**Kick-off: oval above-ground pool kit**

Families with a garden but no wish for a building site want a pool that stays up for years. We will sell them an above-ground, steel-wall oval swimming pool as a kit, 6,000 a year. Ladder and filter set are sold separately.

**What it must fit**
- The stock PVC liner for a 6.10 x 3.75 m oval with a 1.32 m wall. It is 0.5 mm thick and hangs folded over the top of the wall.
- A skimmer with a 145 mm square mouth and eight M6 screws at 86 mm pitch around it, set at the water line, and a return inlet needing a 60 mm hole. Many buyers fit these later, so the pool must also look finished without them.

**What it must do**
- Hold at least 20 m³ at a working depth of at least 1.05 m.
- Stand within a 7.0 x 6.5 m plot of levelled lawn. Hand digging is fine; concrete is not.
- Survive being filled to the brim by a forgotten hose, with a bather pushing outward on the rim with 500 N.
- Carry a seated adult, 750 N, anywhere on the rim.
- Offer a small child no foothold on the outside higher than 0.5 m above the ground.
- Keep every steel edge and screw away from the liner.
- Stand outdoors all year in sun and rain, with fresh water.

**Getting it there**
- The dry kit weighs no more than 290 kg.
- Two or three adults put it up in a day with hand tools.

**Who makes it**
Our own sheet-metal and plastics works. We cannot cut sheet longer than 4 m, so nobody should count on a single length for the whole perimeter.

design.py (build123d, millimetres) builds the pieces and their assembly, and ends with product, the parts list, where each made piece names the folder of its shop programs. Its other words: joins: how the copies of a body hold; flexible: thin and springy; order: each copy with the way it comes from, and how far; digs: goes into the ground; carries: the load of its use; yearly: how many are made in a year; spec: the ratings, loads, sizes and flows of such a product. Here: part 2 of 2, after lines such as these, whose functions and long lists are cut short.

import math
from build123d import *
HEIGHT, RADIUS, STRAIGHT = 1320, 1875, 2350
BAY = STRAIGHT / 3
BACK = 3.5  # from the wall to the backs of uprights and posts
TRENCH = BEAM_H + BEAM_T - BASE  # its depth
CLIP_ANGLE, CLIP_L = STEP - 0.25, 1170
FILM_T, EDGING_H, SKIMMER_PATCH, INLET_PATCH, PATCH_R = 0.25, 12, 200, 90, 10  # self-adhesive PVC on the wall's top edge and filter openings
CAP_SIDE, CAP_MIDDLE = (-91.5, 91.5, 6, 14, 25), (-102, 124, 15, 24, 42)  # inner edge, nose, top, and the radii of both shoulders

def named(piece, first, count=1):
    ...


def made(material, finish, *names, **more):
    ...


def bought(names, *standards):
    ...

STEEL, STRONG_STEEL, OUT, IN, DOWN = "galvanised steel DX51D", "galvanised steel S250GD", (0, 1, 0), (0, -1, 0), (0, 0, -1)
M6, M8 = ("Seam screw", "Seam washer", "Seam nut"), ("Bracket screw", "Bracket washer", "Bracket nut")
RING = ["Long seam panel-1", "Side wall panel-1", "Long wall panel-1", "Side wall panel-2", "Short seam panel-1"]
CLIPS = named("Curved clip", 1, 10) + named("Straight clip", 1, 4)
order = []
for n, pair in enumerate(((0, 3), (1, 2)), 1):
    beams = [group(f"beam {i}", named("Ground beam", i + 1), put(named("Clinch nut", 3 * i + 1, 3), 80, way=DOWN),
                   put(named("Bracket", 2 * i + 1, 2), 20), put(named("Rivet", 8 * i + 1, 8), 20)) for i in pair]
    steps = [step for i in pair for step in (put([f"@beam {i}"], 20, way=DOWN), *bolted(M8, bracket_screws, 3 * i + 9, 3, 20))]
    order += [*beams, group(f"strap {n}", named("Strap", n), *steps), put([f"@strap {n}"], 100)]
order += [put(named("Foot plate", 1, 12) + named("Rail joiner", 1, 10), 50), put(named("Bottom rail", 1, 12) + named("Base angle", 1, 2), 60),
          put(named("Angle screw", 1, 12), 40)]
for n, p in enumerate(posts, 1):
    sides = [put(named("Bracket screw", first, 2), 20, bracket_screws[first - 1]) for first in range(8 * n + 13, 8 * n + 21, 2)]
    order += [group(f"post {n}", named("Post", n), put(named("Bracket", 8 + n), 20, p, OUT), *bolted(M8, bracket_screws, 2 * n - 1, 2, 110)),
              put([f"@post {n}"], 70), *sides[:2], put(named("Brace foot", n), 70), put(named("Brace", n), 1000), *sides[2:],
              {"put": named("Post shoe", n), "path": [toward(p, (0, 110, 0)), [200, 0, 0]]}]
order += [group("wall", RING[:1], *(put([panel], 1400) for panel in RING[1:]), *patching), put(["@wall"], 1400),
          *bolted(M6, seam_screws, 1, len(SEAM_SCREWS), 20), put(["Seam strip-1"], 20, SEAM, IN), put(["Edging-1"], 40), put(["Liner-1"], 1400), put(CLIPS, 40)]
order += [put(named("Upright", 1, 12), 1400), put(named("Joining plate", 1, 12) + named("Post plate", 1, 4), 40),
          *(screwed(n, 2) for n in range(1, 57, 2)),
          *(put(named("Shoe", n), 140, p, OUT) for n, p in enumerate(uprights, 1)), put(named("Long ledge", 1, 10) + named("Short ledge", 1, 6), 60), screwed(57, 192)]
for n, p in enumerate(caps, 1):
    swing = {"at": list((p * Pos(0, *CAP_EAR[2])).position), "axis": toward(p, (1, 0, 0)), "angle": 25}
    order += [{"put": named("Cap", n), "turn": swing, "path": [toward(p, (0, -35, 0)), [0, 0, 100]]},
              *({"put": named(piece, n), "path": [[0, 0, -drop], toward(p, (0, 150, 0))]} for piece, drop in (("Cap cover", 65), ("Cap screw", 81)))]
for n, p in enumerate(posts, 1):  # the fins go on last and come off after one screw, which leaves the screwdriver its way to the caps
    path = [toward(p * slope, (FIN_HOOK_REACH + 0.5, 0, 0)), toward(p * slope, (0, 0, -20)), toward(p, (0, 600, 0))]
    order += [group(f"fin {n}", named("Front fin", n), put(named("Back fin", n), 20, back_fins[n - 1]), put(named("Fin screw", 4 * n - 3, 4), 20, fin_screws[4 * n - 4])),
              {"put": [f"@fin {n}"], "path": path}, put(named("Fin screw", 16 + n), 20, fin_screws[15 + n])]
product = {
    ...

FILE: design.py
    "pieces": {
        **made(STEEL, "#96999c paint", "Side wall panel", "Long wall panel", "Long seam panel", "Short seam panel"),
        **made(STRONG_STEEL, "white paint", "Long ledge", "Short ledge", "Upright", "Post", "Brace", "Ground beam"),
        **made(STRONG_STEEL, "zinc steel", "Base angle", "Joining plate", "Post plate"),
        **made(STEEL, "zinc steel", "Strap", "Bracket", "Foot plate", "Bottom rail"),
        **made("PVC", "grey plastic", "Rail joiner", "Seam strip", flexible=True),
        **made("PP", "white plastic", "Cap", "Cap cover", "Shoe", "Post shoe", "Brace foot", "Front fin", "Back fin"),
        "Edging": {"bought": f"self-adhesive PVC tape, 25 x {FILM_T} mm, 17 m", "material": "PVC", "finish": "grey plastic", "flexible": True},
        **{f"{name} patch": {"bought": f"self-adhesive PVC sheet, {size} x {size} x {FILM_T} mm", "material": "PVC", "finish": "#96999c plastic", "flexible": True}
           for name, size in (("Skimmer", SKIMMER_PATCH), ("Inlet", INLET_PATCH))},
        "Liner": {"bought": "overlap pool liner, oval 6.10 x 3.75 x 1.32 m, 0.5 mm", "material": "PVC", "finish": "#74848f plastic", "flexible": True},
        **{name: {"bought": f"liner clip (coping strip) for overlap liners, {CLIP_L} mm", "material": "PVC", "finish": "grey plastic", "flexible": True}
           for name in ("Curved clip", "Straight clip")},
        **bought(("Rivet", "Fin screw", "Cap screw"), "RIVET 6x5", "TAPPING 4.8x13", "TAPPING 4.8x60"),
        **bought(("Frame screw", "Angle screw", "Clinch nut"), "ISO7380 M5x10", "ISO7380 M6x10", "CLINCH M6"),
        **bought(M6, "ISO7380 M6x10", "heavy washer DIN 7349, 6.4 x 17 x 3", "DIN1587 M6"),
        **bought(M8, "ISO7380 M8x16", "ISO7089 M8", "ISO7040 M8"),
    },
    "joins": [
        *[[a, b, "weld"] for a, b in zip(RING, RING[1:])],  # laser butt welds, as coils are spliced
        *[[f"Rivet-{i + 1}", f"Bracket-{i // 4 + 1}", "stake"] for i in range(32)],
        *[[f"Clinch nut-{i + 1}", f"Ground beam-{i // 3 + 1}", "press"] for i in range(12)],
        ["Seam strip-1", "Long seam panel-1", "glue"],  # self-adhesive tape under its edges
        *[[piece, "Short seam panel-1", "glue"] for piece in named("Skimmer patch", 1, 2) + named("Inlet patch", 1, 2)],
        *[["Edging-1", panel, "glue"] for panel in RING],
        ["Liner-1", "Edging-1", "rests"],  # its fold hangs on the wall's edging and its floor lies on sand
        *[[f"Side wall panel-{3 - n}", f"Base angle-{n}", "rests"] for n in (1, 2)],  # the same ring stands in the rails round both ends
        *[[f"Side wall panel-{n}", f"Bottom rail-{rail}", "rests"] for n, rail in ((1, 1), (2, 6))],  # where the side panels curve
        *[[clip, "Liner-1", "clamp"] for clip in CLIPS],
        *[[f"Rail joiner-{i + 1}", rail, "clamp"] for i in range(10) for rail in named("Bottom rail", i + i // 5 + 1, 2)],
        *[[f"Shoe-{n}", f"Upright-{n}", "snap"] for n in range(1, 13)],
        *[[f"Post shoe-{n}", f"Post-{n}", "snap"] for n in range(1, 5)],
    ],
    "order": order,
    "digs": [*named("Ground beam", 1, 4), *named("Rivet", 1, 32), *named("Clinch nut", 1, 12), *named("Angle screw", 1, 12),
             *(copy for piece in M8 for copy in named(piece, 9, 12))],  # what lies in the trenches
    "carries": [{"on": ["Long ledge-1"], "newtons": 750}],
    "spec": {"use": "outdoor, wet", "size": [6201, 5740, TRENCH + HEIGHT + CAP_MIDDLE[2]],
             "loads": [{"on": "Post-1", "newtons": 7900, "way": OUT, "at": [-BAY / 2, RADIUS + BACK, TRENCH + 440]},  # 1.17 m of water, one column at a time
                       {"on": "Upright-1", "newtons": 2630, "way": IN, "at": [STRAIGHT / 2, -RADIUS - BACK, TRENCH + 440]}]},
}
